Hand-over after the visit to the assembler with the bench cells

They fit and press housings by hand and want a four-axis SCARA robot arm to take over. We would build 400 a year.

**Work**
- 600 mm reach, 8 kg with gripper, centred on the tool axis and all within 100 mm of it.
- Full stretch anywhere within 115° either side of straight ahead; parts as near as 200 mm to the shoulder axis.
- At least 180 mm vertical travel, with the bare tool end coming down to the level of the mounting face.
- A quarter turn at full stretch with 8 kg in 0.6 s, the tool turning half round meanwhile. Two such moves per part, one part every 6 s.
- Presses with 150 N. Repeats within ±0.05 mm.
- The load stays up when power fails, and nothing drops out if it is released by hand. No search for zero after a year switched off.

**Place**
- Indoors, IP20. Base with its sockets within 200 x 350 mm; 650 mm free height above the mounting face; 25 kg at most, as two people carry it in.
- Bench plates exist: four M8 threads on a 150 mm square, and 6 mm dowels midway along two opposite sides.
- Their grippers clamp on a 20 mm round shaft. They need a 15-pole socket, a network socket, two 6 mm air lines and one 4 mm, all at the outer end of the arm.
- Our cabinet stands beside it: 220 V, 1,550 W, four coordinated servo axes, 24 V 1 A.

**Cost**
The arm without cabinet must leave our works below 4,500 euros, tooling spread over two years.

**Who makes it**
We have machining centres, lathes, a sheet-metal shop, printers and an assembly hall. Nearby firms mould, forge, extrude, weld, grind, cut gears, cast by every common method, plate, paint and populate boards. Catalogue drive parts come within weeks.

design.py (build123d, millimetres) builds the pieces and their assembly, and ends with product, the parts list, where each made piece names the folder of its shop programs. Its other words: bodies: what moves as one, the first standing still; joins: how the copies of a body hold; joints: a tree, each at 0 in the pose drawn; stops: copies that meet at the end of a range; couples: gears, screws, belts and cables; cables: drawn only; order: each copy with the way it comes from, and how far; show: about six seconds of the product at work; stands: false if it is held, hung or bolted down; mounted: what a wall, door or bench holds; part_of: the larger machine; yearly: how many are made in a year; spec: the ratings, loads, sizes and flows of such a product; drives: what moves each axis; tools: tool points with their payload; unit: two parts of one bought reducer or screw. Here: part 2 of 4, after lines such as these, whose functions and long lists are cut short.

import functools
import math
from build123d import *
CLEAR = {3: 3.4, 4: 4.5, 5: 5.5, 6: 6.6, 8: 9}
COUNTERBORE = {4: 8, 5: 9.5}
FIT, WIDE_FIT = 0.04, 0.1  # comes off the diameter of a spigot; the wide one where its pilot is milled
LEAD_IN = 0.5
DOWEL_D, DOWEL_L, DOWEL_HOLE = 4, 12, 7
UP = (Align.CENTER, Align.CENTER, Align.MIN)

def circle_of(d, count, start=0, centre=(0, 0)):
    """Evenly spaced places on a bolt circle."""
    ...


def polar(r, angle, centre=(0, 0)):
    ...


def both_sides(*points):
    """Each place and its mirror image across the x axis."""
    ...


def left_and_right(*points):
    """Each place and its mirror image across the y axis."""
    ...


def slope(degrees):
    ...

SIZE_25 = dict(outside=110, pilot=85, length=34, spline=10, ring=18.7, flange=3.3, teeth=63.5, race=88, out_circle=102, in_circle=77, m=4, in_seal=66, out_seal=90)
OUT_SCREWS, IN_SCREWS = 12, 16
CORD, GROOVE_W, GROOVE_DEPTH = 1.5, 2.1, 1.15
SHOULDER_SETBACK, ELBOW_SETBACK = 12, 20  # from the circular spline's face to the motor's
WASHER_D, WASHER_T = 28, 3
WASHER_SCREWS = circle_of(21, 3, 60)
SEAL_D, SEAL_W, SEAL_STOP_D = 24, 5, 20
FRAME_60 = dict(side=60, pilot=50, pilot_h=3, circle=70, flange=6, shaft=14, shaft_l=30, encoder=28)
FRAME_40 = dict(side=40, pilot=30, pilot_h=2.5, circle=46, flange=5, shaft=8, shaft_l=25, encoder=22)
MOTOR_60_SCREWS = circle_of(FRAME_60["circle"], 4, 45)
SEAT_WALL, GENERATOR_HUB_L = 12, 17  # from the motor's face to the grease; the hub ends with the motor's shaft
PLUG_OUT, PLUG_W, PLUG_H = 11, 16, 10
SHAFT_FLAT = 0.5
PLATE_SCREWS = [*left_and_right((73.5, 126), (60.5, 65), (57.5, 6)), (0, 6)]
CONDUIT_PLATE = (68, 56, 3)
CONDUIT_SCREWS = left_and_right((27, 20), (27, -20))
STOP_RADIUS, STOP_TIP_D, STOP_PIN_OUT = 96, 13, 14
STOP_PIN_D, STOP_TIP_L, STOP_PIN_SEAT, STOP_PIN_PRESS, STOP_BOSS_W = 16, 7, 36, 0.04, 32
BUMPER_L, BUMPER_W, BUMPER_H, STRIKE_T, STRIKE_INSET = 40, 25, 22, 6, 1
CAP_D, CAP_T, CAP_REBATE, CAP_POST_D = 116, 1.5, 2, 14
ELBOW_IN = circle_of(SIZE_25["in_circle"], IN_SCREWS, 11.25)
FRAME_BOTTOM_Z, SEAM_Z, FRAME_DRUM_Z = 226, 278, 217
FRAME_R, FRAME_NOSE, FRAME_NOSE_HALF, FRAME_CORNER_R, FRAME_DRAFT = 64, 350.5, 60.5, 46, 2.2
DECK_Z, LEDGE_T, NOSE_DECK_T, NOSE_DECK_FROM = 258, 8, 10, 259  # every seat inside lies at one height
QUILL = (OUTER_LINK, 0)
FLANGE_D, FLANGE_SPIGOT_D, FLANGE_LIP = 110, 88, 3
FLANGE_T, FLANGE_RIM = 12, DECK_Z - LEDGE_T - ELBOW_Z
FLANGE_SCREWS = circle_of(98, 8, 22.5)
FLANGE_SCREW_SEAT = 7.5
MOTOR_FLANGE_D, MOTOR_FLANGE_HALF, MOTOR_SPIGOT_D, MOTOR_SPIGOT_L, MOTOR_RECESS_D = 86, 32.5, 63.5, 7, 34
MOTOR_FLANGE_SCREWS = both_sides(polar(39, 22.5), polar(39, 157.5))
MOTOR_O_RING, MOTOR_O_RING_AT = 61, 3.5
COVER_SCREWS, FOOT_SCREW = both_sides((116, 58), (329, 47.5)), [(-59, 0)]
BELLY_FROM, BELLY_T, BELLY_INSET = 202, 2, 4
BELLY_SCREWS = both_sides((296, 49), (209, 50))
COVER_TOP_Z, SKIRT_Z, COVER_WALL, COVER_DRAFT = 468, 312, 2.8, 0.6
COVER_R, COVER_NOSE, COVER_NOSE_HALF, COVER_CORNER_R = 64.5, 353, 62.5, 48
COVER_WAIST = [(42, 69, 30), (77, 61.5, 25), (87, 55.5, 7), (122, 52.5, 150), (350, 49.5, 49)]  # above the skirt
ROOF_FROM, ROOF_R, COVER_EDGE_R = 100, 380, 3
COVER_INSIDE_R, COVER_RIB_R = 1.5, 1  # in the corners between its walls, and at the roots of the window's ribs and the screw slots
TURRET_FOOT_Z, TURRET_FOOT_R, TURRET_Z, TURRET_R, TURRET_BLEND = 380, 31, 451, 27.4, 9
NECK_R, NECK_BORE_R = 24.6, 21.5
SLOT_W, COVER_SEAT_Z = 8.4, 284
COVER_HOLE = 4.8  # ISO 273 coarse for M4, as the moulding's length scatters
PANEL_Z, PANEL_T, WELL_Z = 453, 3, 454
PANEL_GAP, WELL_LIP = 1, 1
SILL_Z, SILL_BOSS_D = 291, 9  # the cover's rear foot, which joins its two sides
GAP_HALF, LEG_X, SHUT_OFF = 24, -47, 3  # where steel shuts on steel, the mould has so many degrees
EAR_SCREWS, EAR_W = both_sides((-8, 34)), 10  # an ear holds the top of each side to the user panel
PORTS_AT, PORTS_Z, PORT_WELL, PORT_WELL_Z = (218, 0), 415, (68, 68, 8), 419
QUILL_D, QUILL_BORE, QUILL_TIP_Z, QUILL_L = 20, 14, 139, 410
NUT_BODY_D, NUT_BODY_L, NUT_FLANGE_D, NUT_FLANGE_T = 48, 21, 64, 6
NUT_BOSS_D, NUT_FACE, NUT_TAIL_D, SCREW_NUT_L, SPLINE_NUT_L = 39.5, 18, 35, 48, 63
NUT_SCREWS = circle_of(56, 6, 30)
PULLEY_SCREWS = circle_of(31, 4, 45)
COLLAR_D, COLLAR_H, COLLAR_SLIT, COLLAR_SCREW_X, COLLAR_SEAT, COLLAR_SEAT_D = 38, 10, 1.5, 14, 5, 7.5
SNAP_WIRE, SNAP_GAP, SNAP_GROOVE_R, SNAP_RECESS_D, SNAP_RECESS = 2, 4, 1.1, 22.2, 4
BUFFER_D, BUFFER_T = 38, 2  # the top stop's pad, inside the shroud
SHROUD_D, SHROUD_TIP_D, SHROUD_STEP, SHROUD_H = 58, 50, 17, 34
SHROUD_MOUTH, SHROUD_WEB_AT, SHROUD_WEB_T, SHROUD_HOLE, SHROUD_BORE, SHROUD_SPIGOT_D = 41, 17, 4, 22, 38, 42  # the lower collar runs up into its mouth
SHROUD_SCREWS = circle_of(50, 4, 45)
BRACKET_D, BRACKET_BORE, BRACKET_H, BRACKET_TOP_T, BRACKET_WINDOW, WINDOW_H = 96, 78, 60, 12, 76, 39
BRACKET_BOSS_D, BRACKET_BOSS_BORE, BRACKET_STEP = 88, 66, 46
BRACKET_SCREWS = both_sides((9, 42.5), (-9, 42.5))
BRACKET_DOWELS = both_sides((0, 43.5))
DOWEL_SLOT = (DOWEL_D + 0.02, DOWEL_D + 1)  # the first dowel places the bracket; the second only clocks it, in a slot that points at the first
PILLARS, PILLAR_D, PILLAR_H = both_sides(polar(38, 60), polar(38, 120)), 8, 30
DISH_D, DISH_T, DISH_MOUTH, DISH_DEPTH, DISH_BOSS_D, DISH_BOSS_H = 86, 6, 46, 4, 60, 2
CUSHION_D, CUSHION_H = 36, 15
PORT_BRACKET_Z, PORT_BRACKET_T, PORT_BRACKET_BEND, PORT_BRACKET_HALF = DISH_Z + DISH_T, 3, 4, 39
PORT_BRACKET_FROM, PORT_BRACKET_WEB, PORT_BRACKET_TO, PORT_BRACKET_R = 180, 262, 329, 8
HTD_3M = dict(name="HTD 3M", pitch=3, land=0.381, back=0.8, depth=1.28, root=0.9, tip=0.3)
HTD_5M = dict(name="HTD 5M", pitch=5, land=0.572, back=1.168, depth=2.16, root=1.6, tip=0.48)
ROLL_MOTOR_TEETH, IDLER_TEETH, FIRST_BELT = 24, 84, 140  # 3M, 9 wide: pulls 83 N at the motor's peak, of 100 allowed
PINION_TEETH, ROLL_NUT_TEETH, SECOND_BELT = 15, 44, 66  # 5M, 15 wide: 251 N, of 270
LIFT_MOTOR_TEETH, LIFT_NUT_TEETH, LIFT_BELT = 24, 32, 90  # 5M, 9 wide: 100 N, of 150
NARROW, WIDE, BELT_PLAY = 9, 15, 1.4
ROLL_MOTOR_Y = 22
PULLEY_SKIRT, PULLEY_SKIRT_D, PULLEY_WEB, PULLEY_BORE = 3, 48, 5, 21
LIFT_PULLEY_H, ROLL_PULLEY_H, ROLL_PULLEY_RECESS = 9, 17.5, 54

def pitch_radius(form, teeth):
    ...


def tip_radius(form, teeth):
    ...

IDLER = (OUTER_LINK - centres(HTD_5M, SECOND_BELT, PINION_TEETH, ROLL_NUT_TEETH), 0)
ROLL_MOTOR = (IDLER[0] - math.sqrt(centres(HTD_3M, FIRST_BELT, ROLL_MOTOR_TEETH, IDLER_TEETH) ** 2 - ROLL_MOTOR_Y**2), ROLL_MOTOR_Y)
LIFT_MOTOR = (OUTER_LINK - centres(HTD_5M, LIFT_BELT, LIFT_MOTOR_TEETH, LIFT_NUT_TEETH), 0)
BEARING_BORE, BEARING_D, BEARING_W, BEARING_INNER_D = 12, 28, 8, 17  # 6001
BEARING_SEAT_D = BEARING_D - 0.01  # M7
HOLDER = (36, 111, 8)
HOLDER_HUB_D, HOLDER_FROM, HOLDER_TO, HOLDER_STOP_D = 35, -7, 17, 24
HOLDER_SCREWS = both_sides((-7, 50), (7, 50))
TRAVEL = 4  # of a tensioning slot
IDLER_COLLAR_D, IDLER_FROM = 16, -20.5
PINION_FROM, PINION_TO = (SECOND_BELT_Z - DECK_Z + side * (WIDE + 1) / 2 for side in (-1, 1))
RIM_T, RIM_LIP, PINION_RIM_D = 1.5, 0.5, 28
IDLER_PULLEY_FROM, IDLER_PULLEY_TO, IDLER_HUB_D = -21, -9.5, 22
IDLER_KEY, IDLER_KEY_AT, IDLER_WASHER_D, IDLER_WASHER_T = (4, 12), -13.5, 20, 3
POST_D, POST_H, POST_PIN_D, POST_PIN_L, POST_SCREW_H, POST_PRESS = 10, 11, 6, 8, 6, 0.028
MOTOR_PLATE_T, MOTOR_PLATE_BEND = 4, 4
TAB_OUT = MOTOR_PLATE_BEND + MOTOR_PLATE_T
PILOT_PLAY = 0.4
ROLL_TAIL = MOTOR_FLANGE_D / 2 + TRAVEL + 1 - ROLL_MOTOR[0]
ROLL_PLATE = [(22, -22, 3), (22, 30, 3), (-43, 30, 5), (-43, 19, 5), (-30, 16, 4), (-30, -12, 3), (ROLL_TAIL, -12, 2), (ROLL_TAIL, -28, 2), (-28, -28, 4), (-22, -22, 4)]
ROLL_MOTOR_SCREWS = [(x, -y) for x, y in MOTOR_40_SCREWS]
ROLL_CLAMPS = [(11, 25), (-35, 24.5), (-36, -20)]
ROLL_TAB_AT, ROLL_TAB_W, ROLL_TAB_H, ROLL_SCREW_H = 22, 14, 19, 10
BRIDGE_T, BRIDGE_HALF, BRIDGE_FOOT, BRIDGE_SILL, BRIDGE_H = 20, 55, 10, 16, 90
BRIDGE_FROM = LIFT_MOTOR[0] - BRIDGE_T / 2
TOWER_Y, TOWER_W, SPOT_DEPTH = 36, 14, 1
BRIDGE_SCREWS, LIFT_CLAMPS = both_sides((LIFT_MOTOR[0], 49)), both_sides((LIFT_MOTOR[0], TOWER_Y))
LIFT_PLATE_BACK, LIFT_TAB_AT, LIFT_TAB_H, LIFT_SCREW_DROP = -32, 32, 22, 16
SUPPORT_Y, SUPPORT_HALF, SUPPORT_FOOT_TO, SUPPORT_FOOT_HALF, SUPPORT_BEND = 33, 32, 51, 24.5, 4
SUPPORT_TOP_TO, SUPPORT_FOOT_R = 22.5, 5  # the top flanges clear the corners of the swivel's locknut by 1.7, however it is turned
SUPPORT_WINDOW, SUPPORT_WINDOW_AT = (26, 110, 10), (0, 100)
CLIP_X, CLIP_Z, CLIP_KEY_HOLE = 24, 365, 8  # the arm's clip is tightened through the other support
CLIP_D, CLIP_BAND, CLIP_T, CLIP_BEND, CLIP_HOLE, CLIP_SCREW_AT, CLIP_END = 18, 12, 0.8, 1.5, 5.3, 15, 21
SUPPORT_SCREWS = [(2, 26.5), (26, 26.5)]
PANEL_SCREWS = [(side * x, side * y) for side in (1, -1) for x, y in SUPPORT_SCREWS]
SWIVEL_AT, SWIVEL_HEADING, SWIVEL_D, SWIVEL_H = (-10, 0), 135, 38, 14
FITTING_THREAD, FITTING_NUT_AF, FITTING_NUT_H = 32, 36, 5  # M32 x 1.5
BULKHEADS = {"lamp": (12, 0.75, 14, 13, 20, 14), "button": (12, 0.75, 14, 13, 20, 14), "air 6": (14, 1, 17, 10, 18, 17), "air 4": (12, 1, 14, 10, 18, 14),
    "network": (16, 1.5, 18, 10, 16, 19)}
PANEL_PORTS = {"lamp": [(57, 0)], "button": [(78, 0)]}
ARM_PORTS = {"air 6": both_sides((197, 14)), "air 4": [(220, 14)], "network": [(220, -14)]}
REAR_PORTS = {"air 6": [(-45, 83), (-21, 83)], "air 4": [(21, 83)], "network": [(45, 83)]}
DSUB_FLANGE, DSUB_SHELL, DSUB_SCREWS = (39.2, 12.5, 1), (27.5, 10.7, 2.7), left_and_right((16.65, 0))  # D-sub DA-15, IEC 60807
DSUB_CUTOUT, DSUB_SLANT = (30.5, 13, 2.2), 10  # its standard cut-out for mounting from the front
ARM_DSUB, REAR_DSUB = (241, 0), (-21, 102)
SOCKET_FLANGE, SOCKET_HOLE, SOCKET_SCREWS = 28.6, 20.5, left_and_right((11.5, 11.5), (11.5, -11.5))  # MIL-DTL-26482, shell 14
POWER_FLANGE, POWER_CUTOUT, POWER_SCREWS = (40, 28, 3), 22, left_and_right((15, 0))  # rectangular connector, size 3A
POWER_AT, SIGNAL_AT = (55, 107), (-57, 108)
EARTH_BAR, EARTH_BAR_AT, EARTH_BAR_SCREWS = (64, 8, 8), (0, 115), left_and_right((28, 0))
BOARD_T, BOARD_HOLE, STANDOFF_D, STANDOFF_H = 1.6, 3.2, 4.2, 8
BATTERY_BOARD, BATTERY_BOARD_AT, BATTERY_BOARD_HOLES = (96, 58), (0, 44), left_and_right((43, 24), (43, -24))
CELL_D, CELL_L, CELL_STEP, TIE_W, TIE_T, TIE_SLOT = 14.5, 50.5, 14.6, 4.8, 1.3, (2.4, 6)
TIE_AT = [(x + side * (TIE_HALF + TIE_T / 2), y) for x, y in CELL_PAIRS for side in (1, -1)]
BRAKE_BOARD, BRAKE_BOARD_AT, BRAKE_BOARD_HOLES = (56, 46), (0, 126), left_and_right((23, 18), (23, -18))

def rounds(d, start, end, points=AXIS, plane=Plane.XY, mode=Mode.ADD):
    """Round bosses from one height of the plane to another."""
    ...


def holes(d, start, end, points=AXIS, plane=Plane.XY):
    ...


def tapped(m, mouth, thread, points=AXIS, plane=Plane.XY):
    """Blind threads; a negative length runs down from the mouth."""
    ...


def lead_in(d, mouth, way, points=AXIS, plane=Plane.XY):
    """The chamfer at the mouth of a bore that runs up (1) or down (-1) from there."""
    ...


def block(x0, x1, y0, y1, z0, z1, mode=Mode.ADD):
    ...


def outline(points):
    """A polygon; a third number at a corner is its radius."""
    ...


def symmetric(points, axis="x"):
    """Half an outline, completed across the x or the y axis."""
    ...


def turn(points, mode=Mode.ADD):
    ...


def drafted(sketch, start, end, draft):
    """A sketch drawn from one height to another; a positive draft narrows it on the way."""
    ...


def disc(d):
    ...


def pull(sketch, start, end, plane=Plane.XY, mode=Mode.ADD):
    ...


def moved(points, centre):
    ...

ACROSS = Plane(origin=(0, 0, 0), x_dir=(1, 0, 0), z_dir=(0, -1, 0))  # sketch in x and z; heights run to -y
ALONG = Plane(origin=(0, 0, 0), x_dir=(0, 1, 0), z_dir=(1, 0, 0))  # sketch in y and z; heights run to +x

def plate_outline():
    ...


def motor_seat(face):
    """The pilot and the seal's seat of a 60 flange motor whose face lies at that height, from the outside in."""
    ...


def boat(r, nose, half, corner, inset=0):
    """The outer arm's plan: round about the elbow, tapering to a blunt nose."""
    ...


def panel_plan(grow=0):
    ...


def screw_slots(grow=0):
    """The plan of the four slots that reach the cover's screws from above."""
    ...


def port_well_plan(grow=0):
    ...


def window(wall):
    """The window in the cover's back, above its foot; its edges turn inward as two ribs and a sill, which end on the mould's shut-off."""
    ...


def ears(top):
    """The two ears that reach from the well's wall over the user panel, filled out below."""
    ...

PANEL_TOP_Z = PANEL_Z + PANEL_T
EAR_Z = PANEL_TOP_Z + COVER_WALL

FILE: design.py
@functools.cache
def cover_body(wall=0):
    """The cover as one solid; with a wall, the room inside it, whose edges are rounded."""
    top, skirt, below = COVER_TOP_Z - wall, SKIRT_Z - wall, SEAM_Z - (2 if wall else 0)
    plan, waist = boat(COVER_R, COVER_NOSE, COVER_NOSE_HALF, COVER_CORNER_R, wall), symmetric([(-85, COVER_WAIST[0][1], 10), *COVER_WAIST])
    roof_end = polar(ROOF_R - wall, 45, (ROOF_FROM, COVER_TOP_Z - ROOF_R))
    with BuildSketch() as side:
        with BuildLine():
            Polyline(roof_end, (roof_end[0], below - 1), (-90, below - 1), (-90, top), (ROOF_FROM, top))
            RadiusArc((ROOF_FROM, top), roof_end, ROOF_R - wall)
        make_face()
    with BuildPart() as roof:
        pull(side.sketch, -100, 100, ACROSS)

    def under_roof(plan, start):
        with BuildPart() as tower:
            add(drafted(plan, start, top + 2, COVER_DRAFT))
            add(roof.part, mode=Mode.INTERSECT)
            skin = [f for f in tower.faces() if f.normal_at().Z > 0.5]
            fillet([e for f in skin for e in f.edges() if sum(e in g.edges() for g in skin) == 1], COVER_INSIDE_R if wall else COVER_EDGE_R)
        return tower.part

    with BuildPart() as keep:
        if wall:
            add(under_roof(offset(waist, -wall, mode=Mode.PRIVATE), skirt - 2 * COVER_INSIDE_R))
        else:
            add(under_roof(waist, skirt))
            block(-100, 400, -100, 100, below - 1, skirt)
            fillet(keep.faces().filter_by(Plane.XY).sort_by(Axis.Z)[1].inner_wires()[0].edges(), COVER_INSIDE_R)  # the root of the skirt's ledge
    with BuildPart() as body:
        add(under_roof(plan, below))
        add(keep.part, mode=Mode.INTERSECT)
        if wall:
            with BuildPart() as in_skirt:
                add(drafted(plan, below, skirt, COVER_DRAFT))
                fillet(in_skirt.edges().group_by(Axis.Z)[-1], COVER_INSIDE_R)
        with Locations((*QUILL, TURRET_FOOT_Z)):
            Cone(TURRET_FOOT_R - wall, TURRET_R - wall, TURRET_Z - TURRET_FOOT_Z - wall, align=UP)
        fillet([e for e in body.edges(Select.NEW) if e.center().Z < TURRET_Z - wall - 1], TURRET_BLEND + wall)
        if wall:
            fillet(body.faces().filter_by(Plane.XY).sort_by_distance((*QUILL, TURRET_Z))[0].edges(), COVER_INSIDE_R)
        neck = NECK_BORE_R if wall else NECK_R
        with Locations((*QUILL, TURRET_Z - wall)):
            Cone(neck + 0.1, neck - 0.1, COVER_TOP_Z - TURRET_Z + wall, align=UP)
        # the wells of the user panel and of the ports, the screw slots, the window, the rear foot's boss and the ears
        for well, floor in ((panel_plan(PANEL_GAP + WELL_LIP + wall), WELL_Z), (port_well_plan(wall), PORT_WELL_Z)):
            add(drafted(well, floor - wall, COVER_TOP_Z + 1, -1), mode=Mode.SUBTRACT)
            if wall:
                fillet(body.edges(Select.NEW), COVER_INSIDE_R)
        add(drafted(screw_slots(wall - 0.6 * bool(wall)), below - 1 if wall else COVER_SEAT_Z, SKIRT_Z + 1, -COVER_DRAFT), mode=Mode.SUBTRACT)
        if wall:
            fillet([e for e in body.edges(Select.NEW) if e.center().Z > SEAM_Z], COVER_RIB_R)
        add(window(wall), mode=Mode.SUBTRACT)
        if wall:
            fillet([e for e in body.edges(Select.NEW) if SILL_Z < e.center().Z < WELL_Z - wall - 1], COVER_RIB_R)
            add(drafted(Pos(*FOOT_SCREW[0]) * disc(SILL_BOSS_D), SEAM_Z + PANEL_T, SILL_Z, -1), mode=Mode.SUBTRACT)
            add(ears(PANEL_TOP_Z) & drafted(panel_plan(PANEL_GAP), WELL_Z - wall, PANEL_TOP_Z, SHUT_OFF))
        else:
            add(ears(EAR_Z))
    return body.part


def cover_openings():
    with BuildPart() as openings:
        add(drafted(panel_plan(PANEL_GAP), WELL_Z - COVER_WALL, WELL_Z + 1, -SHUT_OFF))
        add(ears(EAR_Z), mode=Mode.SUBTRACT)
        add(drafted(port_well_plan(-WELL_LIP), PORT_WELL_Z - COVER_WALL, PORT_WELL_Z + 1, -SHUT_OFF))
        rounds(COVER_HOLE, SEAM_Z, COVER_SEAT_Z + 1, COVER_SCREWS)
        rounds(COVER_HOLE, SEAM_Z + PANEL_T, SILL_Z + 1, FOOT_SCREW)
        rounds(CLEAR[4], PANEL_TOP_Z, EAR_Z + 1, EAR_SCREWS)
    return openings.part


def make_cover():
    with BuildPart() as cover:
        add(cover_body())
        add(cover_body(COVER_WALL), mode=Mode.SUBTRACT)
        add(cover_openings(), mode=Mode.SUBTRACT)
    return cover.part


# ================================================================ sheet pieces
def port_holes(ports):
    """Cuts the holes of the bulkhead parts in a sketch."""
    for kind, points in ports.items():
        with Locations(*points):
            Circle(BULKHEADS[kind][0] / 2 + 0.2, mode=Mode.SUBTRACT)


def dsub_shape(length, width, r):
    return symmetric([(length / 2 - width * slope(DSUB_SLANT), -width / 2, r), (length / 2, width / 2, r)], "y")


REAR_THREADS = moved(POWER_SCREWS, POWER_AT) + moved(SOCKET_SCREWS, SIGNAL_AT) + moved(DSUB_SCREWS, REAR_DSUB)
REAR_STANDOFFS = moved(BATTERY_BOARD_HOLES, BATTERY_BOARD_AT)
ARM_DSUB_SCREWS = moved([(y, x) for x, y in DSUB_SCREWS], ARM_DSUB)
SUPPORT_STANDOFFS = moved(BRAKE_BOARD_HOLES, BRAKE_BOARD_AT)
SUPPORT_FEET = [(x, y) for x, y in FLANGE_SCREWS if y > SUPPORT_Y]
SUPPORT_H = PANEL_Z - DECK_Z
SUPPORT_CLIP, SUPPORT_KEY_HOLE = ([place] for place in left_and_right((-CLIP_X, CLIP_Z - CLIP_SCREW_AT - DECK_Z)))


def make_rear_panel():
    cutout = Pos(*REAR_DSUB) * dsub_shape(*DSUB_CUTOUT)
    with BuildPart() as panel:
        with BuildSketch():
            add(plate_outline())
            add(cutout, mode=Mode.SUBTRACT)
            port_holes(REAR_PORTS)
            with Locations(POWER_AT):
                RectangleRounded(POWER_CUTOUT, POWER_CUTOUT, 1, mode=Mode.SUBTRACT)
        extrude(amount=PANEL_T)
        holes(CLEAR[4], 0, PANEL_T, PLATE_SCREWS + moved(EARTH_BAR_SCREWS, EARTH_BAR_AT))
        holes(SOCKET_HOLE + 0.4, 0, PANEL_T, [SIGNAL_AT])
        holes(STANDOFF_D, 0, PANEL_T, REAR_STANDOFFS)
        holes(3, 0, PANEL_T, REAR_THREADS)
    return panel.part


def make_conduit_plate():
    with BuildPart() as plate:
        with BuildSketch():
            RectangleRounded(*CONDUIT_PLATE[:2], 6)
        extrude(amount=CONDUIT_PLATE[2])
        holes(FITTING_THREAD + 0.4, 0, CONDUIT_PLATE[2])
        holes(CLEAR[4], 0, CONDUIT_PLATE[2], CONDUIT_SCREWS)
    return plate.part


def make_arm_cap():
    with BuildPart() as cap:
        rounds(CAP_D - 0.8, 0, CAP_T)
        holes(CLEAR[4], 0, CAP_T)
    return cap.part


def make_belly_plate():
    half = FRAME_NOSE_HALF - BELLY_INSET - 1.5
    with BuildPart() as plate:
        pull(symmetric([(BELLY_FROM, half, 8), (FRAME_NOSE - BELLY_INSET - 3, half, FRAME_CORNER_R - BELLY_INSET)]), 0, BELLY_T)
        holes(SHROUD_SPIGOT_D + 0.4, 0, BELLY_T, [QUILL])
        holes(CLEAR[3], 0, BELLY_T, BELLY_SCREWS + moved(SHROUD_SCREWS, QUILL))
    return plate.part


# The leg ends in a forked toe, which the cover's rear foot clamps to the frame.
LEG_HALF, LEG_DROP, LEG_TOE, TOE_HALF, TOE_H = GAP_HALF - PANEL_GAP, PANEL_Z - SEAM_Z, -60, 10, 11
LEG_ROOT = LEG_X + SUPPORT_BEND + PANEL_T


def user_panel_face():
    """Its top, as far as the leg's bend."""
    with BuildSketch() as face:
        add(panel_plan())
        add(symmetric([(LEG_ROOT, LEG_HALF), (0, LEG_HALF)]))
        port_holes(PANEL_PORTS)
        with Locations(SWIVEL_AT):
            Circle(FITTING_THREAD / 2 + 0.2, mode=Mode.SUBTRACT)
        with Locations(*PANEL_SCREWS):
            Circle(CLEAR[3] / 2, mode=Mode.SUBTRACT)
    return face.sketch


def toe_slot():
    with BuildSketch() as slot:
        SlotCenterPoint((LEG_TOE - CLEAR[4], 0), FOOT_SCREW[0], CLEAR[4])
    return slot.sketch


def make_user_panel():
    t, r, low, toe = PANEL_T, SUPPORT_BEND, -LEG_DROP, LEG_TOE
    leg = outline([(LEG_ROOT + 1, 0), (LEG_ROOT + 1, t), (LEG_X, t, r + t), (LEG_X, low + t, r), (toe, low + t), (toe, low), (LEG_X + t, low, r + t), (LEG_X + t, 0, r)])
    with BuildPart() as panel:
        pull(leg, -LEG_HALF, LEG_HALF, ACROSS)
        for side in (1, -1):
            block(toe, LEG_ROOT, side * TOE_HALF, side * LEG_HALF, low, low + TOE_H, Mode.SUBTRACT)
        pull(toe_slot(), low, low + t, mode=Mode.SUBTRACT)
        pull(user_panel_face(), 0, t)
        holes(3, 0, t, EAR_SCREWS)
    return panel.part


def port_bracket_faces():
    """Its top and its foot, each as far as its bend."""
    reach, half, r = PORT_BRACKET_BEND, PORT_BRACKET_HALF, PORT_BRACKET_R
    cutout = Location((*ARM_DSUB, 0), (0, 0, 90)) * dsub_shape(*DSUB_CUTOUT)
    with BuildSketch() as top:
        add(symmetric([(PORT_BRACKET_FROM, half, r), (PORT_BRACKET_WEB - reach, half)]))
        add(cutout, mode=Mode.SUBTRACT)
        port_holes(ARM_PORTS)
    with BuildSketch() as foot:
        add(symmetric([(PORT_BRACKET_WEB + PORT_BRACKET_T + reach, half), (PORT_BRACKET_TO, half, r)]))
        with Locations(QUILL):
            Circle(DISH_MOUTH / 2, mode=Mode.SUBTRACT)
    return top.sketch, foot.sketch


def make_port_bracket():
    t, r, x, low, high = PORT_BRACKET_T, PORT_BRACKET_BEND, PORT_BRACKET_WEB, PORT_BRACKET_Z, PORTS_Z
    top, foot = port_bracket_faces()
    web = outline([(x + t + r + 1, low), (x + t + r + 1, low + t), (x + t, low + t, r), (x + t, high, r + t), (x - r - 1, high), (x - r - 1, high - t), (x, high - t, r),
        (x, low, r + t)])
    with BuildPart() as bracket:
        pull(web, -PORT_BRACKET_HALF, PORT_BRACKET_HALF, ACROSS)
        pull(top, high - t, high)
        pull(foot, low, low + t)
        holes(CLEAR[4], low, low + t, moved(PILLARS, QUILL))
        holes(3, high - t, high, ARM_DSUB_SCREWS)
    return bracket.part


def support_web():
    """The panel support seen from the side: narrow at its foot."""
    with BuildSketch() as web:
        add(symmetric([(SUPPORT_FOOT_HALF, 0), (SUPPORT_FOOT_HALF, 14), (SUPPORT_HALF, 60), (SUPPORT_HALF, SUPPORT_H)], "y"))
        with Locations(*SUPPORT_STANDOFFS):
            Circle(STANDOFF_D / 2, mode=Mode.SUBTRACT)
        with Locations(*SUPPORT_KEY_HOLE):
            Circle(CLIP_KEY_HOLE / 2, mode=Mode.SUBTRACT)
        with Locations(SUPPORT_WINDOW_AT):
            RectangleRounded(*SUPPORT_WINDOW, mode=Mode.SUBTRACT)
    return web.sketch


def make_panel_support():
    t, r, y, h = PANEL_T, SUPPORT_BEND, SUPPORT_Y, SUPPORT_H
    section = outline([(SUPPORT_FOOT_TO, 0), (SUPPORT_FOOT_TO, t), (y + t, t, r), (y + t, h, r + t), (SUPPORT_TOP_TO, h), (SUPPORT_TOP_TO, h - t), (y, h - t, r), (y, 0, r + t)])
    with BuildPart() as support:
        pull(section, -SUPPORT_HALF, SUPPORT_HALF, ALONG)
        pull(support_web(), -SUPPORT_FOOT_TO, 0, ACROSS, Mode.INTERSECT)
        fillet(support.edges().filter_by(Axis.Z).group_by(Axis.Y)[-1], SUPPORT_FOOT_R)
        holes(CLEAR[5], 0, t, SUPPORT_FEET)
        holes(3, h - t, h, SUPPORT_SCREWS)
        holes(5, -y - t, -y, SUPPORT_CLIP, ACROSS)
    return support.part


def tab(at, height, way):
    """A tension tab whose bend begins at x = at; it stands up (1) or hangs down (-1) from a plate that lies on z = 0."""
    t, r = MOTOR_PLATE_T, MOTOR_PLATE_BEND
    inner, outer = (t, 0) if way > 0 else (0, t)
    return outline([(at - 1, outer), (at + r + t, outer, r + t), (at + r + t, way * height), (at + r, way * height), (at + r, inner, r), (at - 1, inner)])


def motor_plate_face(edge, frame, threads, slot, clamps, take_up=TRAVEL / 2):
    """The plate slides so far in -x, which tightens its belt, and half a TRAVEL the other way."""
    with BuildSketch() as face:
        add(edge)
        Circle((frame["pilot"] + PILOT_PLAY) / 2, mode=Mode.SUBTRACT)
        with Locations(*threads):
            Circle(2, mode=Mode.SUBTRACT)
        with Locations(*moved(clamps, ((take_up - TRAVEL / 2) / 2, 0))):
            SlotCenterToCenter(take_up + TRAVEL / 2, slot, mode=Mode.SUBTRACT)
    return face.sketch


def roll_plate_face():
    x, y = ROLL_CLAMPS[2]
    with BuildSketch() as face:
        add(motor_plate_face(outline(ROLL_PLATE), FRAME_40, ROLL_MOTOR_SCREWS, CLEAR[4], ROLL_CLAMPS, TRAVEL))
        SlotCenterPoint((ROLL_TAIL, y), (x, y), CLEAR[4], mode=Mode.SUBTRACT)
    return face.sketch


def make_roll_motor_plate():
    with BuildPart() as plate:
        pull(roll_plate_face(), 0, MOTOR_PLATE_T)
        pull(tab(ROLL_TAB_AT, ROLL_TAB_H, 1), -ROLL_TAB_W / 2, ROLL_TAB_W / 2, ACROSS)
    return plate.part


LIFT_PLATE = [(LIFT_PLATE_BACK, TOWER_Y + TOWER_W / 2, 12), (LIFT_TAB_AT, TOWER_Y + TOWER_W / 2)]
LIFT_SLOTS = both_sides((0, TOWER_Y))
LIFT_TAB_HOLES = [(y, -LIFT_SCREW_DROP) for _, y in LIFT_SLOTS]


def lift_plate_face():
    return motor_plate_face(symmetric(LIFT_PLATE), FRAME_60, MOTOR_60_SCREWS, CLEAR[5], LIFT_SLOTS)


def make_lift_motor_plate():
    with BuildPart() as plate:
        pull(lift_plate_face(), 0, MOTOR_PLATE_T)
        for _, y in LIFT_SLOTS:
            pull(tab(LIFT_TAB_AT, LIFT_TAB_H, -1), y - TOWER_W / 2, y + TOWER_W / 2, ACROSS)
        holes(CLEAR[4], LIFT_TAB_AT, LIFT_TAB_AT + TAB_OUT, LIFT_TAB_HOLES, ALONG)
    return plate.part


def make_buffer():
    with BuildPart() as buffer:
        rounds(BUFFER_D, 0, BUFFER_T)
        holes(SHROUD_HOLE, 0, BUFFER_T)
    return buffer.part


def make_strike_plate():
    with BuildPart() as plate:
        with BuildSketch():
            RectangleRounded(BUMPER_H - 2 * STRIKE_INSET, BUMPER_W, 2)
        extrude(amount=STRIKE_T)
    return plate.part


def make_battery_board():
    with BuildPart() as board:
        with BuildSketch():
            RectangleRounded(*BATTERY_BOARD, 2)
            with Locations(*TIE_AT):
                SlotOverall(TIE_SLOT[1] + 2, TIE_SLOT[0], rotation=90, mode=Mode.SUBTRACT)
        extrude(amount=BOARD_T)
        holes(BOARD_HOLE, 0, BOARD_T, BATTERY_BOARD_HOLES)
    return board.part


def make_brake_board():
    with BuildPart() as board:
        with BuildSketch():
            RectangleRounded(*BRAKE_BOARD, 2)
        extrude(amount=BOARD_T)
        holes(BOARD_HOLE, 0, BOARD_T, BRAKE_BOARD_HOLES)
    return board.part


# ================================================================ turned and milled pieces
WASHER_PROFILE = [(CLEAR[4] / 2, 0), (CLEAR[4] / 2, WASHER_T), (WASHER_D / 2, WASHER_T, 0.3), (WASHER_D / 2, 0)]


def make_generator_washer():
    with BuildPart() as washer:
        turn(WASHER_PROFILE)
        holes(CLEAR[3], 0, WASHER_T, WASHER_SCREWS)
    return washer.part


# z = 0 is the seat of the circular spline; the motor is on the lower side
FLANGE_PROFILE = [
    (MOTOR_SPIGOT_D / 2, -FLANGE_T, 1), (MOTOR_SPIGOT_D / 2, 0), (SIZE_25["pilot"] / 2, 0), (SIZE_25["pilot"] / 2, FLANGE_LIP, LEAD_IN), (FLANGE_D / 2, FLANGE_LIP, LEAD_IN),
    (FLANGE_D / 2, -FLANGE_RIM, LEAD_IN), ((FLANGE_SPIGOT_D - WIDE_FIT) / 2, -FLANGE_RIM), ((FLANGE_SPIGOT_D - WIDE_FIT) / 2, -FLANGE_T, LEAD_IN)]


def make_elbow_flange():
    with BuildPart() as flange:
        turn(FLANGE_PROFILE)
        holes(CLEAR[4], -FLANGE_T, 0, ELBOW_IN)
        holes(COUNTERBORE[4], -FLANGE_T, -FLANGE_SCREW_SEAT, ELBOW_IN)
        holes(5, -FLANGE_RIM, FLANGE_LIP, FLANGE_SCREWS)
        holes(4, -FLANGE_T, 0, MOTOR_FLANGE_SCREWS)
    return flange.part


# z = 0 is the motor's face
MOTOR_FLANGE_T = ELBOW_SETBACK - FLANGE_T
MOTOR_FLANGE_H, MOTOR_SPIGOT_R = MOTOR_FLANGE_T + MOTOR_SPIGOT_L, (MOTOR_SPIGOT_D - FIT) / 2
MOTOR_FLANGE_PROFILE = [
    *motor_seat(0), (MOTOR_RECESS_D / 2, SEAT_WALL), (MOTOR_RECESS_D / 2, MOTOR_FLANGE_H), (MOTOR_SPIGOT_R, MOTOR_FLANGE_H, LEAD_IN), (MOTOR_SPIGOT_R, MOTOR_FLANGE_T),
    (MOTOR_FLANGE_D / 2, MOTOR_FLANGE_T, LEAD_IN), (MOTOR_FLANGE_D / 2, 0, LEAD_IN)]
MOTOR_GROOVE = (MOTOR_SPIGOT_D / 2 - GROOVE_DEPTH, MOTOR_FLANGE_T + MOTOR_O_RING_AT - GROOVE_W / 2, MOTOR_FLANGE_T + MOTOR_O_RING_AT + GROOVE_W / 2)


def make_motor_flange():
    floor, low, high = MOTOR_GROOVE
    with BuildPart() as flange:
        turn(MOTOR_FLANGE_PROFILE)
        turn([(floor, low), (floor, high), (MOTOR_SPIGOT_D / 2, high), (MOTOR_SPIGOT_D / 2, low)], Mode.SUBTRACT)
        block(-MOTOR_FLANGE_D, MOTOR_FLANGE_D, -MOTOR_FLANGE_HALF, MOTOR_FLANGE_HALF, 0, MOTOR_FLANGE_H, Mode.INTERSECT)
        holes(CLEAR[4], 0, MOTOR_FLANGE_T, MOTOR_FLANGE_SCREWS)
        holes(4, 0, MOTOR_FLANGE_T, MOTOR_60_SCREWS)
    return flange.part


BRACKET_ROOF = BRACKET_H - BRACKET_TOP_T
BRACKET_PROFILE = [
    (BRACKET_BORE / 2, 0, LEAD_IN), (BRACKET_BORE / 2, WINDOW_H), (BRACKET_BOSS_BORE / 2, WINDOW_H), (BRACKET_BOSS_BORE / 2, BRACKET_ROOF), (NUT_BODY_D / 2, BRACKET_ROOF),
    (NUT_BODY_D / 2, BRACKET_H, LEAD_IN), (BRACKET_BOSS_D / 2, BRACKET_H, LEAD_IN), (BRACKET_BOSS_D / 2, BRACKET_STEP), (BRACKET_D / 2, BRACKET_STEP, LEAD_IN),
    (BRACKET_D / 2, 0, LEAD_IN)]
PILLAR_THREAD = 12.5


def dowel_slot():
    width, length = DOWEL_SLOT
    with BuildSketch() as slot:
        with Locations(BRACKET_DOWELS[1]):
            SlotOverall(length, width, rotation=90)
    return slot.sketch


def make_nut_bracket():  # the belt clears its window and its bore by 2.8
    with BuildPart() as bracket:
        turn(BRACKET_PROFILE)
        block(-BRACKET_D, BRACKET_D, -BRACKET_WINDOW / 2, BRACKET_WINDOW / 2, 0, WINDOW_H, Mode.SUBTRACT)
        for side in (1, -1):  # flats beside the screws' heads
            block(-BRACKET_D, BRACKET_D, side * BRACKET_WINDOW / 2, side * BRACKET_D, BRACKET_STEP, BRACKET_H, Mode.SUBTRACT)
        holes(4, BRACKET_ROOF, BRACKET_H, NUT_SCREWS)
        tapped(4, BRACKET_H, -PILLAR_THREAD, PILLARS)
        holes(CLEAR[4], 0, BRACKET_STEP, BRACKET_SCREWS)
        holes(DOWEL_D, 0, DOWEL_HOLE, BRACKET_DOWELS[:1])
        pull(dowel_slot(), 0, DOWEL_HOLE, mode=Mode.SUBTRACT)
    return bracket.part


# z = 0 is the arm's underside
STOP_PIN_R = (STOP_PIN_D + STOP_PIN_PRESS) / 2
STOP_PIN_PROFILE = [
    (0, -STOP_PIN_OUT), (0, STOP_PIN_SEAT), (STOP_PIN_R, STOP_PIN_SEAT, 1), (STOP_PIN_R, STOP_TIP_L - STOP_PIN_OUT + STOP_PIN_R - STOP_TIP_D / 2),
    (STOP_TIP_D / 2, STOP_TIP_L - STOP_PIN_OUT), (STOP_TIP_D / 2, -STOP_PIN_OUT, 0.8)]


def make_stop_pin():
    with BuildPart() as pin:
        turn(STOP_PIN_PROFILE)
    return pin.part


DISH_PROFILE = [
    (SHROUD_HOLE / 2, -DISH_BOSS_H), (SHROUD_HOLE / 2, DISH_T - DISH_DEPTH), (CUSHION_D / 2, DISH_T - DISH_DEPTH), (DISH_MOUTH / 2, DISH_T), (DISH_D / 2, DISH_T, LEAD_IN),
    (DISH_D / 2, 0, LEAD_IN), (DISH_BOSS_D / 2, 0), (DISH_BOSS_D / 2, -DISH_BOSS_H, LEAD_IN)]


def make_buffer_seat():  # its cone centres the sleeve, and leaves it room to bulge
    with BuildPart() as seat:
        turn(DISH_PROFILE)
        holes(CLEAR[4], 0, DISH_T, PILLARS)
    return seat.part


SHROUD_PROFILE = [
    (SHROUD_MOUTH / 2, 0, LEAD_IN), (SHROUD_MOUTH / 2, SHROUD_WEB_AT), (SHROUD_HOLE / 2, SHROUD_WEB_AT), (SHROUD_HOLE / 2, SHROUD_WEB_AT + SHROUD_WEB_T),
    (SHROUD_BORE / 2, SHROUD_WEB_AT + SHROUD_WEB_T), (SHROUD_BORE / 2, SHROUD_H + BELLY_T), (SHROUD_SPIGOT_D / 2, SHROUD_H + BELLY_T, LEAD_IN),
    (SHROUD_SPIGOT_D / 2, SHROUD_H), (SHROUD_D / 2, SHROUD_H), (SHROUD_D / 2 - 0.5, SHROUD_STEP, 1), (SHROUD_TIP_D / 2, SHROUD_STEP), (SHROUD_TIP_D / 2 - 0.3, 0, 1)]
SHROUD_THREAD = 7.5

def make_nut_shroud():
    with BuildPart() as shroud:
        turn(SHROUD_PROFILE)
        tapped(3, SHROUD_H, -SHROUD_THREAD, SHROUD_SCREWS)
    return shroud.part


COLLAR_PROFILE = [
    (QUILL_D / 2, 0, 0.3), (QUILL_D / 2, COLLAR_H - SNAP_RECESS), (SNAP_RECESS_D / 2, COLLAR_H - SNAP_RECESS), (SNAP_RECESS_D / 2, COLLAR_H, 0.3),
    (COLLAR_D / 2, COLLAR_H, LEAD_IN), (COLLAR_D / 2, 0, LEAD_IN)]
COLLAR_SCREW = [(COLLAR_SCREW_X, COLLAR_H / 2)]


def make_stop_collar():
    with BuildPart() as collar:
        turn(COLLAR_PROFILE)
        block(0, COLLAR_D, -COLLAR_SLIT / 2, COLLAR_SLIT / 2, 0, COLLAR_H, Mode.SUBTRACT)
        holes(4, -COLLAR_D, 0, COLLAR_SCREW, ACROSS)
        holes(CLEAR[4], 0, COLLAR_SEAT, COLLAR_SCREW, ACROSS)
        with BuildSketch(ACROSS.offset(COLLAR_SEAT)):
            SlotCenterPoint((COLLAR_D / 2, COLLAR_H / 2), COLLAR_SCREW[0], COLLAR_SEAT_D)
        extrude(amount=COLLAR_D, mode=Mode.SUBTRACT)
    return collar.part


POST_PROFILE = [(0, -POST_PIN_L), (0, POST_H), (POST_D / 2, POST_H, LEAD_IN), (POST_D / 2, 0), ((POST_PIN_D + POST_PRESS) / 2, 0),
    ((POST_PIN_D + POST_PRESS) / 2, -POST_PIN_L, LEAD_IN)]


def make_tension_post():
    with BuildPart() as post:
        turn(POST_PROFILE)
        holes(4, -POST_D, POST_D, [(0, POST_SCREW_H)], ALONG)
    return post.part


def bridge_outline():
    """Two towers, between which the lift motor's pulley runs."""
    inside, outside = TOWER_Y - TOWER_W / 2, TOWER_Y + TOWER_W / 2
    return symmetric([(BRIDGE_HALF, 0), (BRIDGE_HALF, BRIDGE_FOOT + SPOT_DEPTH, 1), (outside, BRIDGE_FOOT + SPOT_DEPTH, 3.5), (outside, BRIDGE_H, 1), (inside, BRIDGE_H, 1),
        (inside, BRIDGE_SILL, 6)], "y")


CLAMP_THREAD, TENSION_THREAD = 10, 12
BRIDGE_ROLL_SCREW, BRIDGE_LIFT_SCREWS = [(ROLL_MOTOR_Y, ROLL_SCREW_H)], moved(LIFT_TAB_HOLES, (0, BRIDGE_H))


def make_motor_bridge():
    front = BRIDGE_FROM + BRIDGE_T
    with BuildPart() as bridge:
        pull(bridge_outline(), BRIDGE_FROM, front, ALONG)
        holes(CLEAR[5], 0, BRIDGE_FOOT, BRIDGE_SCREWS)
        holes(COUNTERBORE[5], BRIDGE_FOOT, BRIDGE_SILL, BRIDGE_SCREWS)
        tapped(5, BRIDGE_H, -CLAMP_THREAD, LIFT_CLAMPS)
        tapped(4, front, -TENSION_THREAD, BRIDGE_LIFT_SCREWS, ALONG)
        holes(4, front - TENSION_THREAD, front, BRIDGE_ROLL_SCREW, ALONG)
        holes(CLEAR[4], BRIDGE_FROM, front - TENSION_THREAD, BRIDGE_ROLL_SCREW, ALONG)
    return bridge.part


def holder_plan():
    with BuildSketch() as plan:
        RectangleRounded(*HOLDER[:2], 3)
        with Locations(*HOLDER_SCREWS):
            SlotCenterToCenter(TRAVEL, CLEAR[4], mode=Mode.SUBTRACT)
    return plan.sketch


def make_idler_holder():
    with BuildPart() as holder:
        pull(holder_plan(), 0, HOLDER[2])
        rounds(HOLDER_HUB_D, HOLDER_FROM, HOLDER_TO)
        holes(HOLDER_STOP_D, HOLDER_FROM, HOLDER_TO)
        for mouth, way in ((HOLDER_FROM, 1), (HOLDER_TO, -1)):
            holes(BEARING_SEAT_D, mouth, mouth + way * BEARING_W)
            lead_in(BEARING_SEAT_D, mouth, way)
    return holder.part


# The second belt's small pulley is cut on the shaft itself; a flange is pressed on each side of it.
PINION_SEAT_R, IDLER_TO = IDLER_COLLAR_D / 2 + 0.02, PINION_TO + RIM_T + RIM_LIP
IDLER_THREAD, KEY_SEAT = 14, 2.5


def idler_profile(r):
    """r is the pinion's radius."""
    return [(0, IDLER_FROM), (0, IDLER_TO), (PINION_SEAT_R, IDLER_TO, 0.3), (PINION_SEAT_R, PINION_TO), (r, PINION_TO), (r, PINION_FROM),
        (PINION_SEAT_R, PINION_FROM), (PINION_SEAT_R, HOLDER_TO, 0.3), (BEARING_BORE / 2, HOLDER_TO), (BEARING_BORE / 2, IDLER_FROM, LEAD_IN)]


def key_outline(size, middle):
    with BuildSketch() as seat:
        with Locations((0, middle)):
            SlotOverall(size[1], size[0], rotation=90)
    return seat.sketch


def key_seat(size, middle, r, depth):
    """A keyway with round ends, milled from +x."""
    pull(key_outline(size, middle), r - depth, r + 1, ALONG, Mode.SUBTRACT)


def make_idler_shaft():
    with BuildPart() as shaft:
        turn(idler_profile(tip_radius(HTD_5M, PINION_TEETH)))
        tapped(5, IDLER_FROM, IDLER_THREAD)
        key_seat(IDLER_KEY, IDLER_KEY_AT, BEARING_BORE / 2, KEY_SEAT)
        grooves(HTD_5M, PINION_TEETH, PINION_FROM, PINION_TO)
    return shaft.part


SPACER_L, SPACER_BORE = HOLDER_TO - HOLDER_FROM - 2 * BEARING_W, BEARING_BORE + 0.2
SPACER_PROFILE = [(SPACER_BORE / 2, 0), (SPACER_BORE / 2, SPACER_L), (IDLER_COLLAR_D / 2, SPACER_L), (IDLER_COLLAR_D / 2, 0)]


def make_idler_spacer():
    with BuildPart() as spacer:
        turn(SPACER_PROFILE)
    return spacer.part


RIM_PROFILE = [(IDLER_COLLAR_D / 2, 0), (IDLER_COLLAR_D / 2, RIM_T), (PINION_RIM_D / 2, RIM_T), (PINION_RIM_D / 2, 0)]
IDLER_WASHER_PROFILE = [(CLEAR[5] / 2, 0), (CLEAR[5] / 2, IDLER_WASHER_T), (IDLER_WASHER_D / 2, IDLER_WASHER_T, 0.3), (IDLER_WASHER_D / 2, 0)]


def make_idler_flange():
    with BuildPart() as flange:
        turn(RIM_PROFILE)
    return flange.part


def make_idler_washer():
    with BuildPart() as washer:
        turn(IDLER_WASHER_PROFILE)
    return washer.part


# ================================================================ toothed pulleys and belts
def groove_centres(form, teeth):
    """The centres of the root's arc and of the upper tip's arc, for the groove that lies on +x."""
    r = tip_radius(form, teeth)
    root, tip, apart = r - form["depth"] + form["root"], r - form["tip"], form["root"] + form["tip"]
    return Vector(root, 0), Vector(*polar(tip, math.degrees(math.acos((root**2 + tip**2 - apart**2) / (2 * root * tip)))))


def grooves(form, teeth, start, end):
    """Cuts the round HTD grooves with their rounded tips; the first lies on +x."""
    r, (root, tip) = tip_radius(form, teeth), groove_centres(form, teeth)
    flank, land = root + (tip - root).normalized() * form["root"], tip.normalized() * r
    with BuildSketch() as groove:
        with BuildLine():
            RadiusArc(land, flank, form["tip"])
            Line(land, (r + 1, land.Y))
            mirror(about=Plane.XZ)
            ThreePointArc(flank, (r - form["depth"], 0), (flank.X, -flank.Y))
            Line((r + 1, land.Y), (r + 1, -land.Y))
        make_face()
    with BuildSketch() as ring:
        with PolarLocations(0, teeth):
            add(groove.sketch)
    pull(ring.sketch, start, end, mode=Mode.SUBTRACT)


# The nuts' pulleys: z = 0 lies on the nut's end face, and a skirt centres them on it; r is the radius over the teeth
def lift_pulley_profile(r):
    return [(NUT_BOSS_D / 2, -PULLEY_SKIRT, LEAD_IN), (NUT_BOSS_D / 2, 0), (PULLEY_BORE / 2, 0), (PULLEY_BORE / 2, LIFT_PULLEY_H, LEAD_IN), (r, LIFT_PULLEY_H), (r, -PULLEY_SKIRT)]


def roll_pulley_profile(r):
    return [(NUT_BOSS_D / 2, -PULLEY_SKIRT, LEAD_IN), (NUT_BOSS_D / 2, 0), (PULLEY_BORE / 2, 0), (PULLEY_BORE / 2, PULLEY_WEB), (ROLL_PULLEY_RECESS / 2, PULLEY_WEB),
        (ROLL_PULLEY_RECESS / 2, ROLL_PULLEY_H), (r, ROLL_PULLEY_H), (r, 0), (PULLEY_SKIRT_D / 2, 0), (PULLEY_SKIRT_D / 2, -PULLEY_SKIRT, LEAD_IN)]


def make_lift_nut_pulley():
    with BuildPart() as pulley:
        turn(lift_pulley_profile(tip_radius(HTD_5M, LIFT_NUT_TEETH)))
        grooves(HTD_5M, LIFT_NUT_TEETH, -PULLEY_SKIRT, LIFT_PULLEY_H)
        holes(CLEAR[4], 0, PULLEY_WEB, PULLEY_SCREWS)
        holes(COUNTERBORE[4], PULLEY_WEB, LIFT_PULLEY_H, PULLEY_SCREWS)
    return pulley.part


def make_roll_nut_pulley():
    with BuildPart() as pulley:
        turn(roll_pulley_profile(tip_radius(HTD_5M, ROLL_NUT_TEETH)))
        grooves(HTD_5M, ROLL_NUT_TEETH, 0, ROLL_PULLEY_H)
        holes(CLEAR[4], 0, PULLEY_WEB, PULLEY_SCREWS)
    return pulley.part


KEYWAY_TO = BEARING_BORE / 2 + 1.8
IDLER_WINDOWS, IDLER_WINDOW_D = circle_of(48, 6, 30), 20


def idler_pulley_profile(r):
    """A land on the hub bears on the bearing's inner ring only."""
    return [(BEARING_BORE / 2, IDLER_PULLEY_FROM), (BEARING_BORE / 2, HOLDER_FROM, 0.3), (BEARING_INNER_D / 2, HOLDER_FROM), (BEARING_INNER_D / 2, HOLDER_FROM - 0.5),
        (IDLER_HUB_D / 2, HOLDER_FROM - 0.5), (IDLER_HUB_D / 2, IDLER_PULLEY_TO), (r, IDLER_PULLEY_TO), (r, IDLER_PULLEY_FROM)]


def make_idler_pulley():
    with BuildPart() as pulley:
        turn(idler_pulley_profile(tip_radius(HTD_3M, IDLER_TEETH)))
        grooves(HTD_3M, IDLER_TEETH, IDLER_PULLEY_FROM, IDLER_PULLEY_TO)
        block(0, KEYWAY_TO, -IDLER_KEY[0] / 2, IDLER_KEY[0] / 2, IDLER_PULLEY_FROM, HOLDER_FROM, Mode.SUBTRACT)
        holes(IDLER_WINDOW_D, IDLER_PULLEY_FROM, IDLER_PULLEY_TO, IDLER_WINDOWS)
    return pulley.part


STOCK_FACE = (NARROW + BELT_PLAY) / 2


def hub_middle(size):
    return STOCK_FACE + size[4] + size[2] / 2


def make_motor_pulley(form, teeth, size):
    """A flanged stock pulley with two set screws, hub up; z = 0 is the belt's middle."""
    bore, hub_d, hub_l, flange_d, flange_t = size
    end = STOCK_FACE + flange_t
    with BuildPart() as pulley:
        rounds(2 * tip_radius(form, teeth), -STOCK_FACE, STOCK_FACE)
        grooves(form, teeth, -STOCK_FACE, STOCK_FACE)
        for way in (1, -1):
            rounds(flange_d, way * STOCK_FACE, way * end)
        rounds(hub_d, end, end + hub_l)
        holes(bore, -end, end + hub_l)
        if bore == FRAME_60["shaft"]:
            block(0, bore / 2 + KEYWAY_DEPTH, -KEY_W / 2, KEY_W / 2, -end, end + hub_l, Mode.SUBTRACT)
        for plane in (ALONG, ACROSS):
            holes(4, 0, hub_d, [(0, hub_middle(size))], plane)
    return pulley.part


class Drive:
    """A belt from a pulley that stands at 0 degrees to a second one, which is turned so that it meshes too."""

    def __init__(self, form, teeth, width, first, first_teeth, second, second_teeth):
        self.form, self.teeth, self.width, self.first = form, teeth, width, first
        self.r1, self.r2, self.span = pitch_radius(form, first_teeth), pitch_radius(form, second_teeth), math.dist(first, second)
        self.heading = math.degrees(math.atan2(second[1] - first[1], second[0] - first[0]))
        self.lean = math.asin((self.r1 - self.r2) / self.span)
        self.run = self.span * math.cos(self.lean)
        self.phase = (math.pi / 2 - self.lean + math.radians(self.heading)) * self.r1 % form["pitch"]
        self.turn = (self.heading + math.degrees(math.pi / 2 - self.lean - (self.phase - self.run) / self.r2)) % (360 / second_teeth)

    def point(self, s, h):
        """So far along the loop, clockwise from where it leaves the first pulley, and so far outside the pitch line."""
        s, a, wrap = s % (self.teeth * self.form["pitch"]), self.lean, self.r2 * (math.pi - 2 * self.lean)
        if s < self.run:
            return (self.r1 + h) * math.sin(a) + s * math.cos(a), (self.r1 + h) * math.cos(a) - s * math.sin(a)
        if s < self.run + wrap:
            return polar(self.r2 + h, math.degrees(math.pi / 2 - a - (s - self.run) / self.r2), (self.span, 0))
        if s < 2 * self.run + wrap:
            x, y = self.point(2 * self.run + wrap - s - 1e-9, h)
            return x, -y
        return polar(self.r1 + h, math.degrees(a - math.pi / 2 - (s - 2 * self.run - wrap) / self.r1))

    def place(self, z):
        return Location((*self.first, z), (0, 0, self.heading))


FIRST_DRIVE = Drive(HTD_3M, FIRST_BELT, NARROW, IDLER, IDLER_TEETH, ROLL_MOTOR, ROLL_MOTOR_TEETH)
SECOND_DRIVE = Drive(HTD_5M, SECOND_BELT, WIDE, IDLER, PINION_TEETH, QUILL, ROLL_NUT_TEETH)
LIFT_DRIVE = Drive(HTD_5M, LIFT_BELT, NARROW, LIFT_MOTOR, LIFT_MOTOR_TEETH, QUILL, LIFT_NUT_TEETH)


def make_belt(drive):
    """Its round teeth are drawn with five facets"""
    form, r = drive.form, 0.95 * drive.form["root"]
    tooth = [(-r, 0), *[polar(r, angle, (0, form["depth"] - form["root"])) for angle in (160, 113, 67, 20)], (r, 0)]  # along the belt, depth below the land
    (a, b), (c, d) = both_sides(drive.point(0, form["back"])), both_sides(drive.point(drive.run, form["back"]))
    inside = [drive.point(drive.phase + k * form["pitch"] + along, 0.03 - form["land"] - depth) for k in range(drive.teeth) for along, depth in tooth]
    with BuildPart() as belt:
        with BuildLine() as back:
            Line(a, c)
            ThreePointArc(c, (drive.span + drive.r2 + form["back"], 0), d)
            Line(d, b)
            ThreePointArc(b, (-drive.r1 - form["back"], 0), a)
        extrude(Face(back.wire(), [Wire.make_polygon(inside)]).moved(Pos(0, 0, -drive.width / 2)), amount=drive.width, dir=(0, 0, 1))
    return belt.part


# ================================================================ bought units
# AC servo motors: the flange's face lies on z = 0, the shaft points up, the plugs face -x
def plug_heights(length):
    return -length + PLUG_H, -length - PLUG_H / 2 - 1


def make_motor_stator(frame, length):
    side, corner = frame["side"], frame["circle"] / 2 / math.sqrt(2) + 6
    with BuildPart() as stator:
        with BuildSketch():
            RectangleRounded(side, side, 3)
        extrude(amount=-length)
        with BuildSketch(Plane.XY.offset(-frame["flange"])):
            with GridLocations(2 * corner, 2 * corner, 2, 2):
                RectangleRounded(20, 20, 4)
        extrude(amount=-length, mode=Mode.SUBTRACT)
        rounds(frame["pilot"] - FIT, 0, frame["pilot_h"])
        chamfer(stator.edges().group_by(Axis.Z)[-1], 0.3)
        block(-side / 2 - PLUG_OUT, 0, -PLUG_W / 2, PLUG_W / 2, plug_heights(length)[0] - PLUG_H / 2, plug_heights(length)[0] + PLUG_H / 2)
        holes(0.55 * side, -length + 10, -10)
        holes(frame["shaft"] + 0.06, -length, frame["pilot_h"])
        holes(CLEAR[4], -frame["flange"], 0, circle_of(frame["circle"], 4, 45))
    return stator.part


def make_motor_encoder(frame, length):
    side, end = frame["side"], -length - frame["encoder"]
    with BuildPart() as encoder:
        rounds(side - 3, -length, end)
        fillet(encoder.edges().group_by(Axis.Z)[0], 3)
        block(-side / 2 - PLUG_OUT, 0, -PLUG_W / 2, PLUG_W / 2, plug_heights(length)[1] - PLUG_H / 2, plug_heights(length)[1] + PLUG_H / 2)
        holes(0.7 * side, -length, end + 6)
    return encoder.part


KEY_L, KEY_W, KEY_DEPTH, KEYWAY_DEPTH, SHAFT_THREAD = 12, 5, 3, 2.3, 12


def make_motor_rotor(frame, length):
    r, tip = frame["shaft"] / 2, frame["shaft_l"]
    with BuildPart() as rotor:
        rounds(frame["shaft"] - 0.01, -length - 8, tip)
        chamfer(rotor.edges().group_by(Axis.Z)[-1], LEAD_IN)
        rounds(0.55 * frame["side"] - 1, -length + 10.05, -10.05)
        rounds(0.6 * frame["side"], -length - 8, -length - 7)  # code disc
        if frame is FRAME_60:
            with BuildSketch(ALONG.offset(r - KEY_DEPTH)):
                with Locations((0, tip)):
                    SlotOverall(2 * KEY_L, KEY_W, rotation=90)
            extrude(amount=KEY_W, mode=Mode.SUBTRACT)
            tapped(4, tip, -SHAFT_THREAD)
        else:
            block(r - SHAFT_FLAT, r, -r, r, frame["pilot_h"] + 1, tip, Mode.SUBTRACT)
    return rotor.part


def make_key(width, length):
    """DIN 6885 A"""
    with BuildPart() as key:
        with BuildSketch():
            SlotOverall(length, width)
        extrude(amount=width)
        chamfer(key.edges().group_by(Axis.Z)[0] + key.edges().group_by(Axis.Z)[-1], 0.3 if width > 4 else 0.2)
    return key.part


# Strain wave units: the circular spline's face lies on z = 0, the output flange is on top
RING_THREAD, GENERATOR_THREAD = 13, 9


def seal_groove(bore, face, way):
    middle = (bore + CORD) / 2
    turn([(middle + side * GROOVE_W / 2, z) for side, z in ((-1, face), (1, face), (1, face + way * GROOVE_DEPTH), (-1, face + way * GROOVE_DEPTH))], Mode.SUBTRACT)


def raceway(size, play):
    """The crossed rollers, drawn as a ridge of the inner ring."""
    r, middle = size["race"] / 2 + play, size["length"] - size["flange"] - size["ring"] / 2
    return [(r, middle - 3), (r + 3, middle), (r, middle + 3)]


def make_circular_spline(size):
    with BuildPart() as spline:
        turn([(size["teeth"] / 2 + 0.5, 0), (size["teeth"] / 2 + 0.5, size["spline"]), ((size["pilot"] - FIT) / 2, size["spline"]), ((size["pilot"] - FIT) / 2, 0, 0.3)])
        seal_groove(size["in_seal"], 0, 1)
        holes(CLEAR[size["m"]], 0, size["spline"], circle_of(size["in_circle"], IN_SCREWS, 11.25))
    return spline.part


def make_roller_inner_ring(size):
    top, bore = size["length"] - size["flange"] - 1, size["teeth"] / 2 + 2.5
    with BuildPart() as ring:
        turn([(bore, size["spline"]), (size["race"] / 2, size["spline"]), *raceway(size, 0), (size["race"] / 2, top), (bore, top)])
        tapped(size["m"], size["spline"], RING_THREAD - 1, circle_of(size["in_circle"], IN_SCREWS, 11.25))
    return ring.part


def make_roller_outer_ring(size):
    top = size["length"] - size["flange"]
    bottom, bore, r = top - size["ring"], size["race"] / 2 + 0.05, (size["outside"] - FIT) / 2
    with BuildPart() as ring:
        turn([(bore, bottom), *raceway(size, 0.05), (bore, top), (r, top), (r, bottom, LEAD_IN)])
        tapped(size["m"], top, -RING_THREAD, circle_of(size["out_circle"], OUT_SCREWS))
    return ring.part


def make_flexspline(size):
    top, r, rim = size["length"], size["teeth"] / 2, size["race"] / 2
    edge, under = (size["outside"] - FIT) / 2, top - size["flange"]
    with BuildPart() as hat:
        turn([(r - 0.4, 1), (r - 0.4, top - 1), (rim, top - 1), (rim, top), (edge, top, 0.3), (edge, under), (rim + 0.5, under), (rim + 0.5, top - 1.8),
            (r + 0.4, top - 1.8), (r + 0.4, 1)])
        seal_groove(size["out_seal"], top, -1)
        holes(CLEAR[size["m"]], under, top, circle_of(size["out_circle"], OUT_SCREWS))
    return hat.part


def shaft_end(setback):
    """How far a joint motor's shaft reaches past the circular spline's face."""
    return FRAME_60["shaft_l"] - setback


def make_wave_generator(size, setback):
    r, bore, hub, top = size["teeth"] / 2 - 0.45, FRAME_60["shaft"] / 2, WASHER_D / 2, size["spline"]
    end = shaft_end(setback)
    start = end - GENERATOR_HUB_L
    with BuildPart() as generator:
        turn([(bore, start, 0.3), (bore, end), (hub, end), (hub, top - 3), (r - 9, top - 3), (r - 9, top), (r, top, 0.3), (r, 1.5), (hub, 1.5), (hub, start)])
        block(0, bore + KEYWAY_DEPTH, -KEY_W / 2, KEY_W / 2, start, end, Mode.SUBTRACT)
        tapped(3, end, -GENERATOR_THREAD, WASHER_SCREWS)
    return generator.part


def make_o_ring(bore):
    with BuildPart() as ring:
        Torus((bore + CORD) / 2, CORD / 2)
    return ring.part


def make_shaft_seal():
    shaft, r = FRAME_60["shaft"] / 2, SEAL_D / 2
    with BuildPart() as seal:
        turn([(r, 0), (r, SEAL_W, 0.3), (r - 1.5, SEAL_W), (r - 1.5, 1.5), (shaft + 1.5, 1.5), (shaft + 1.5, SEAL_W - 0.5), (shaft - 0.1, SEAL_W - 1.2),
            (shaft + 0.5, 1.5), (shaft + 0.5, 0)])
    return seal.part
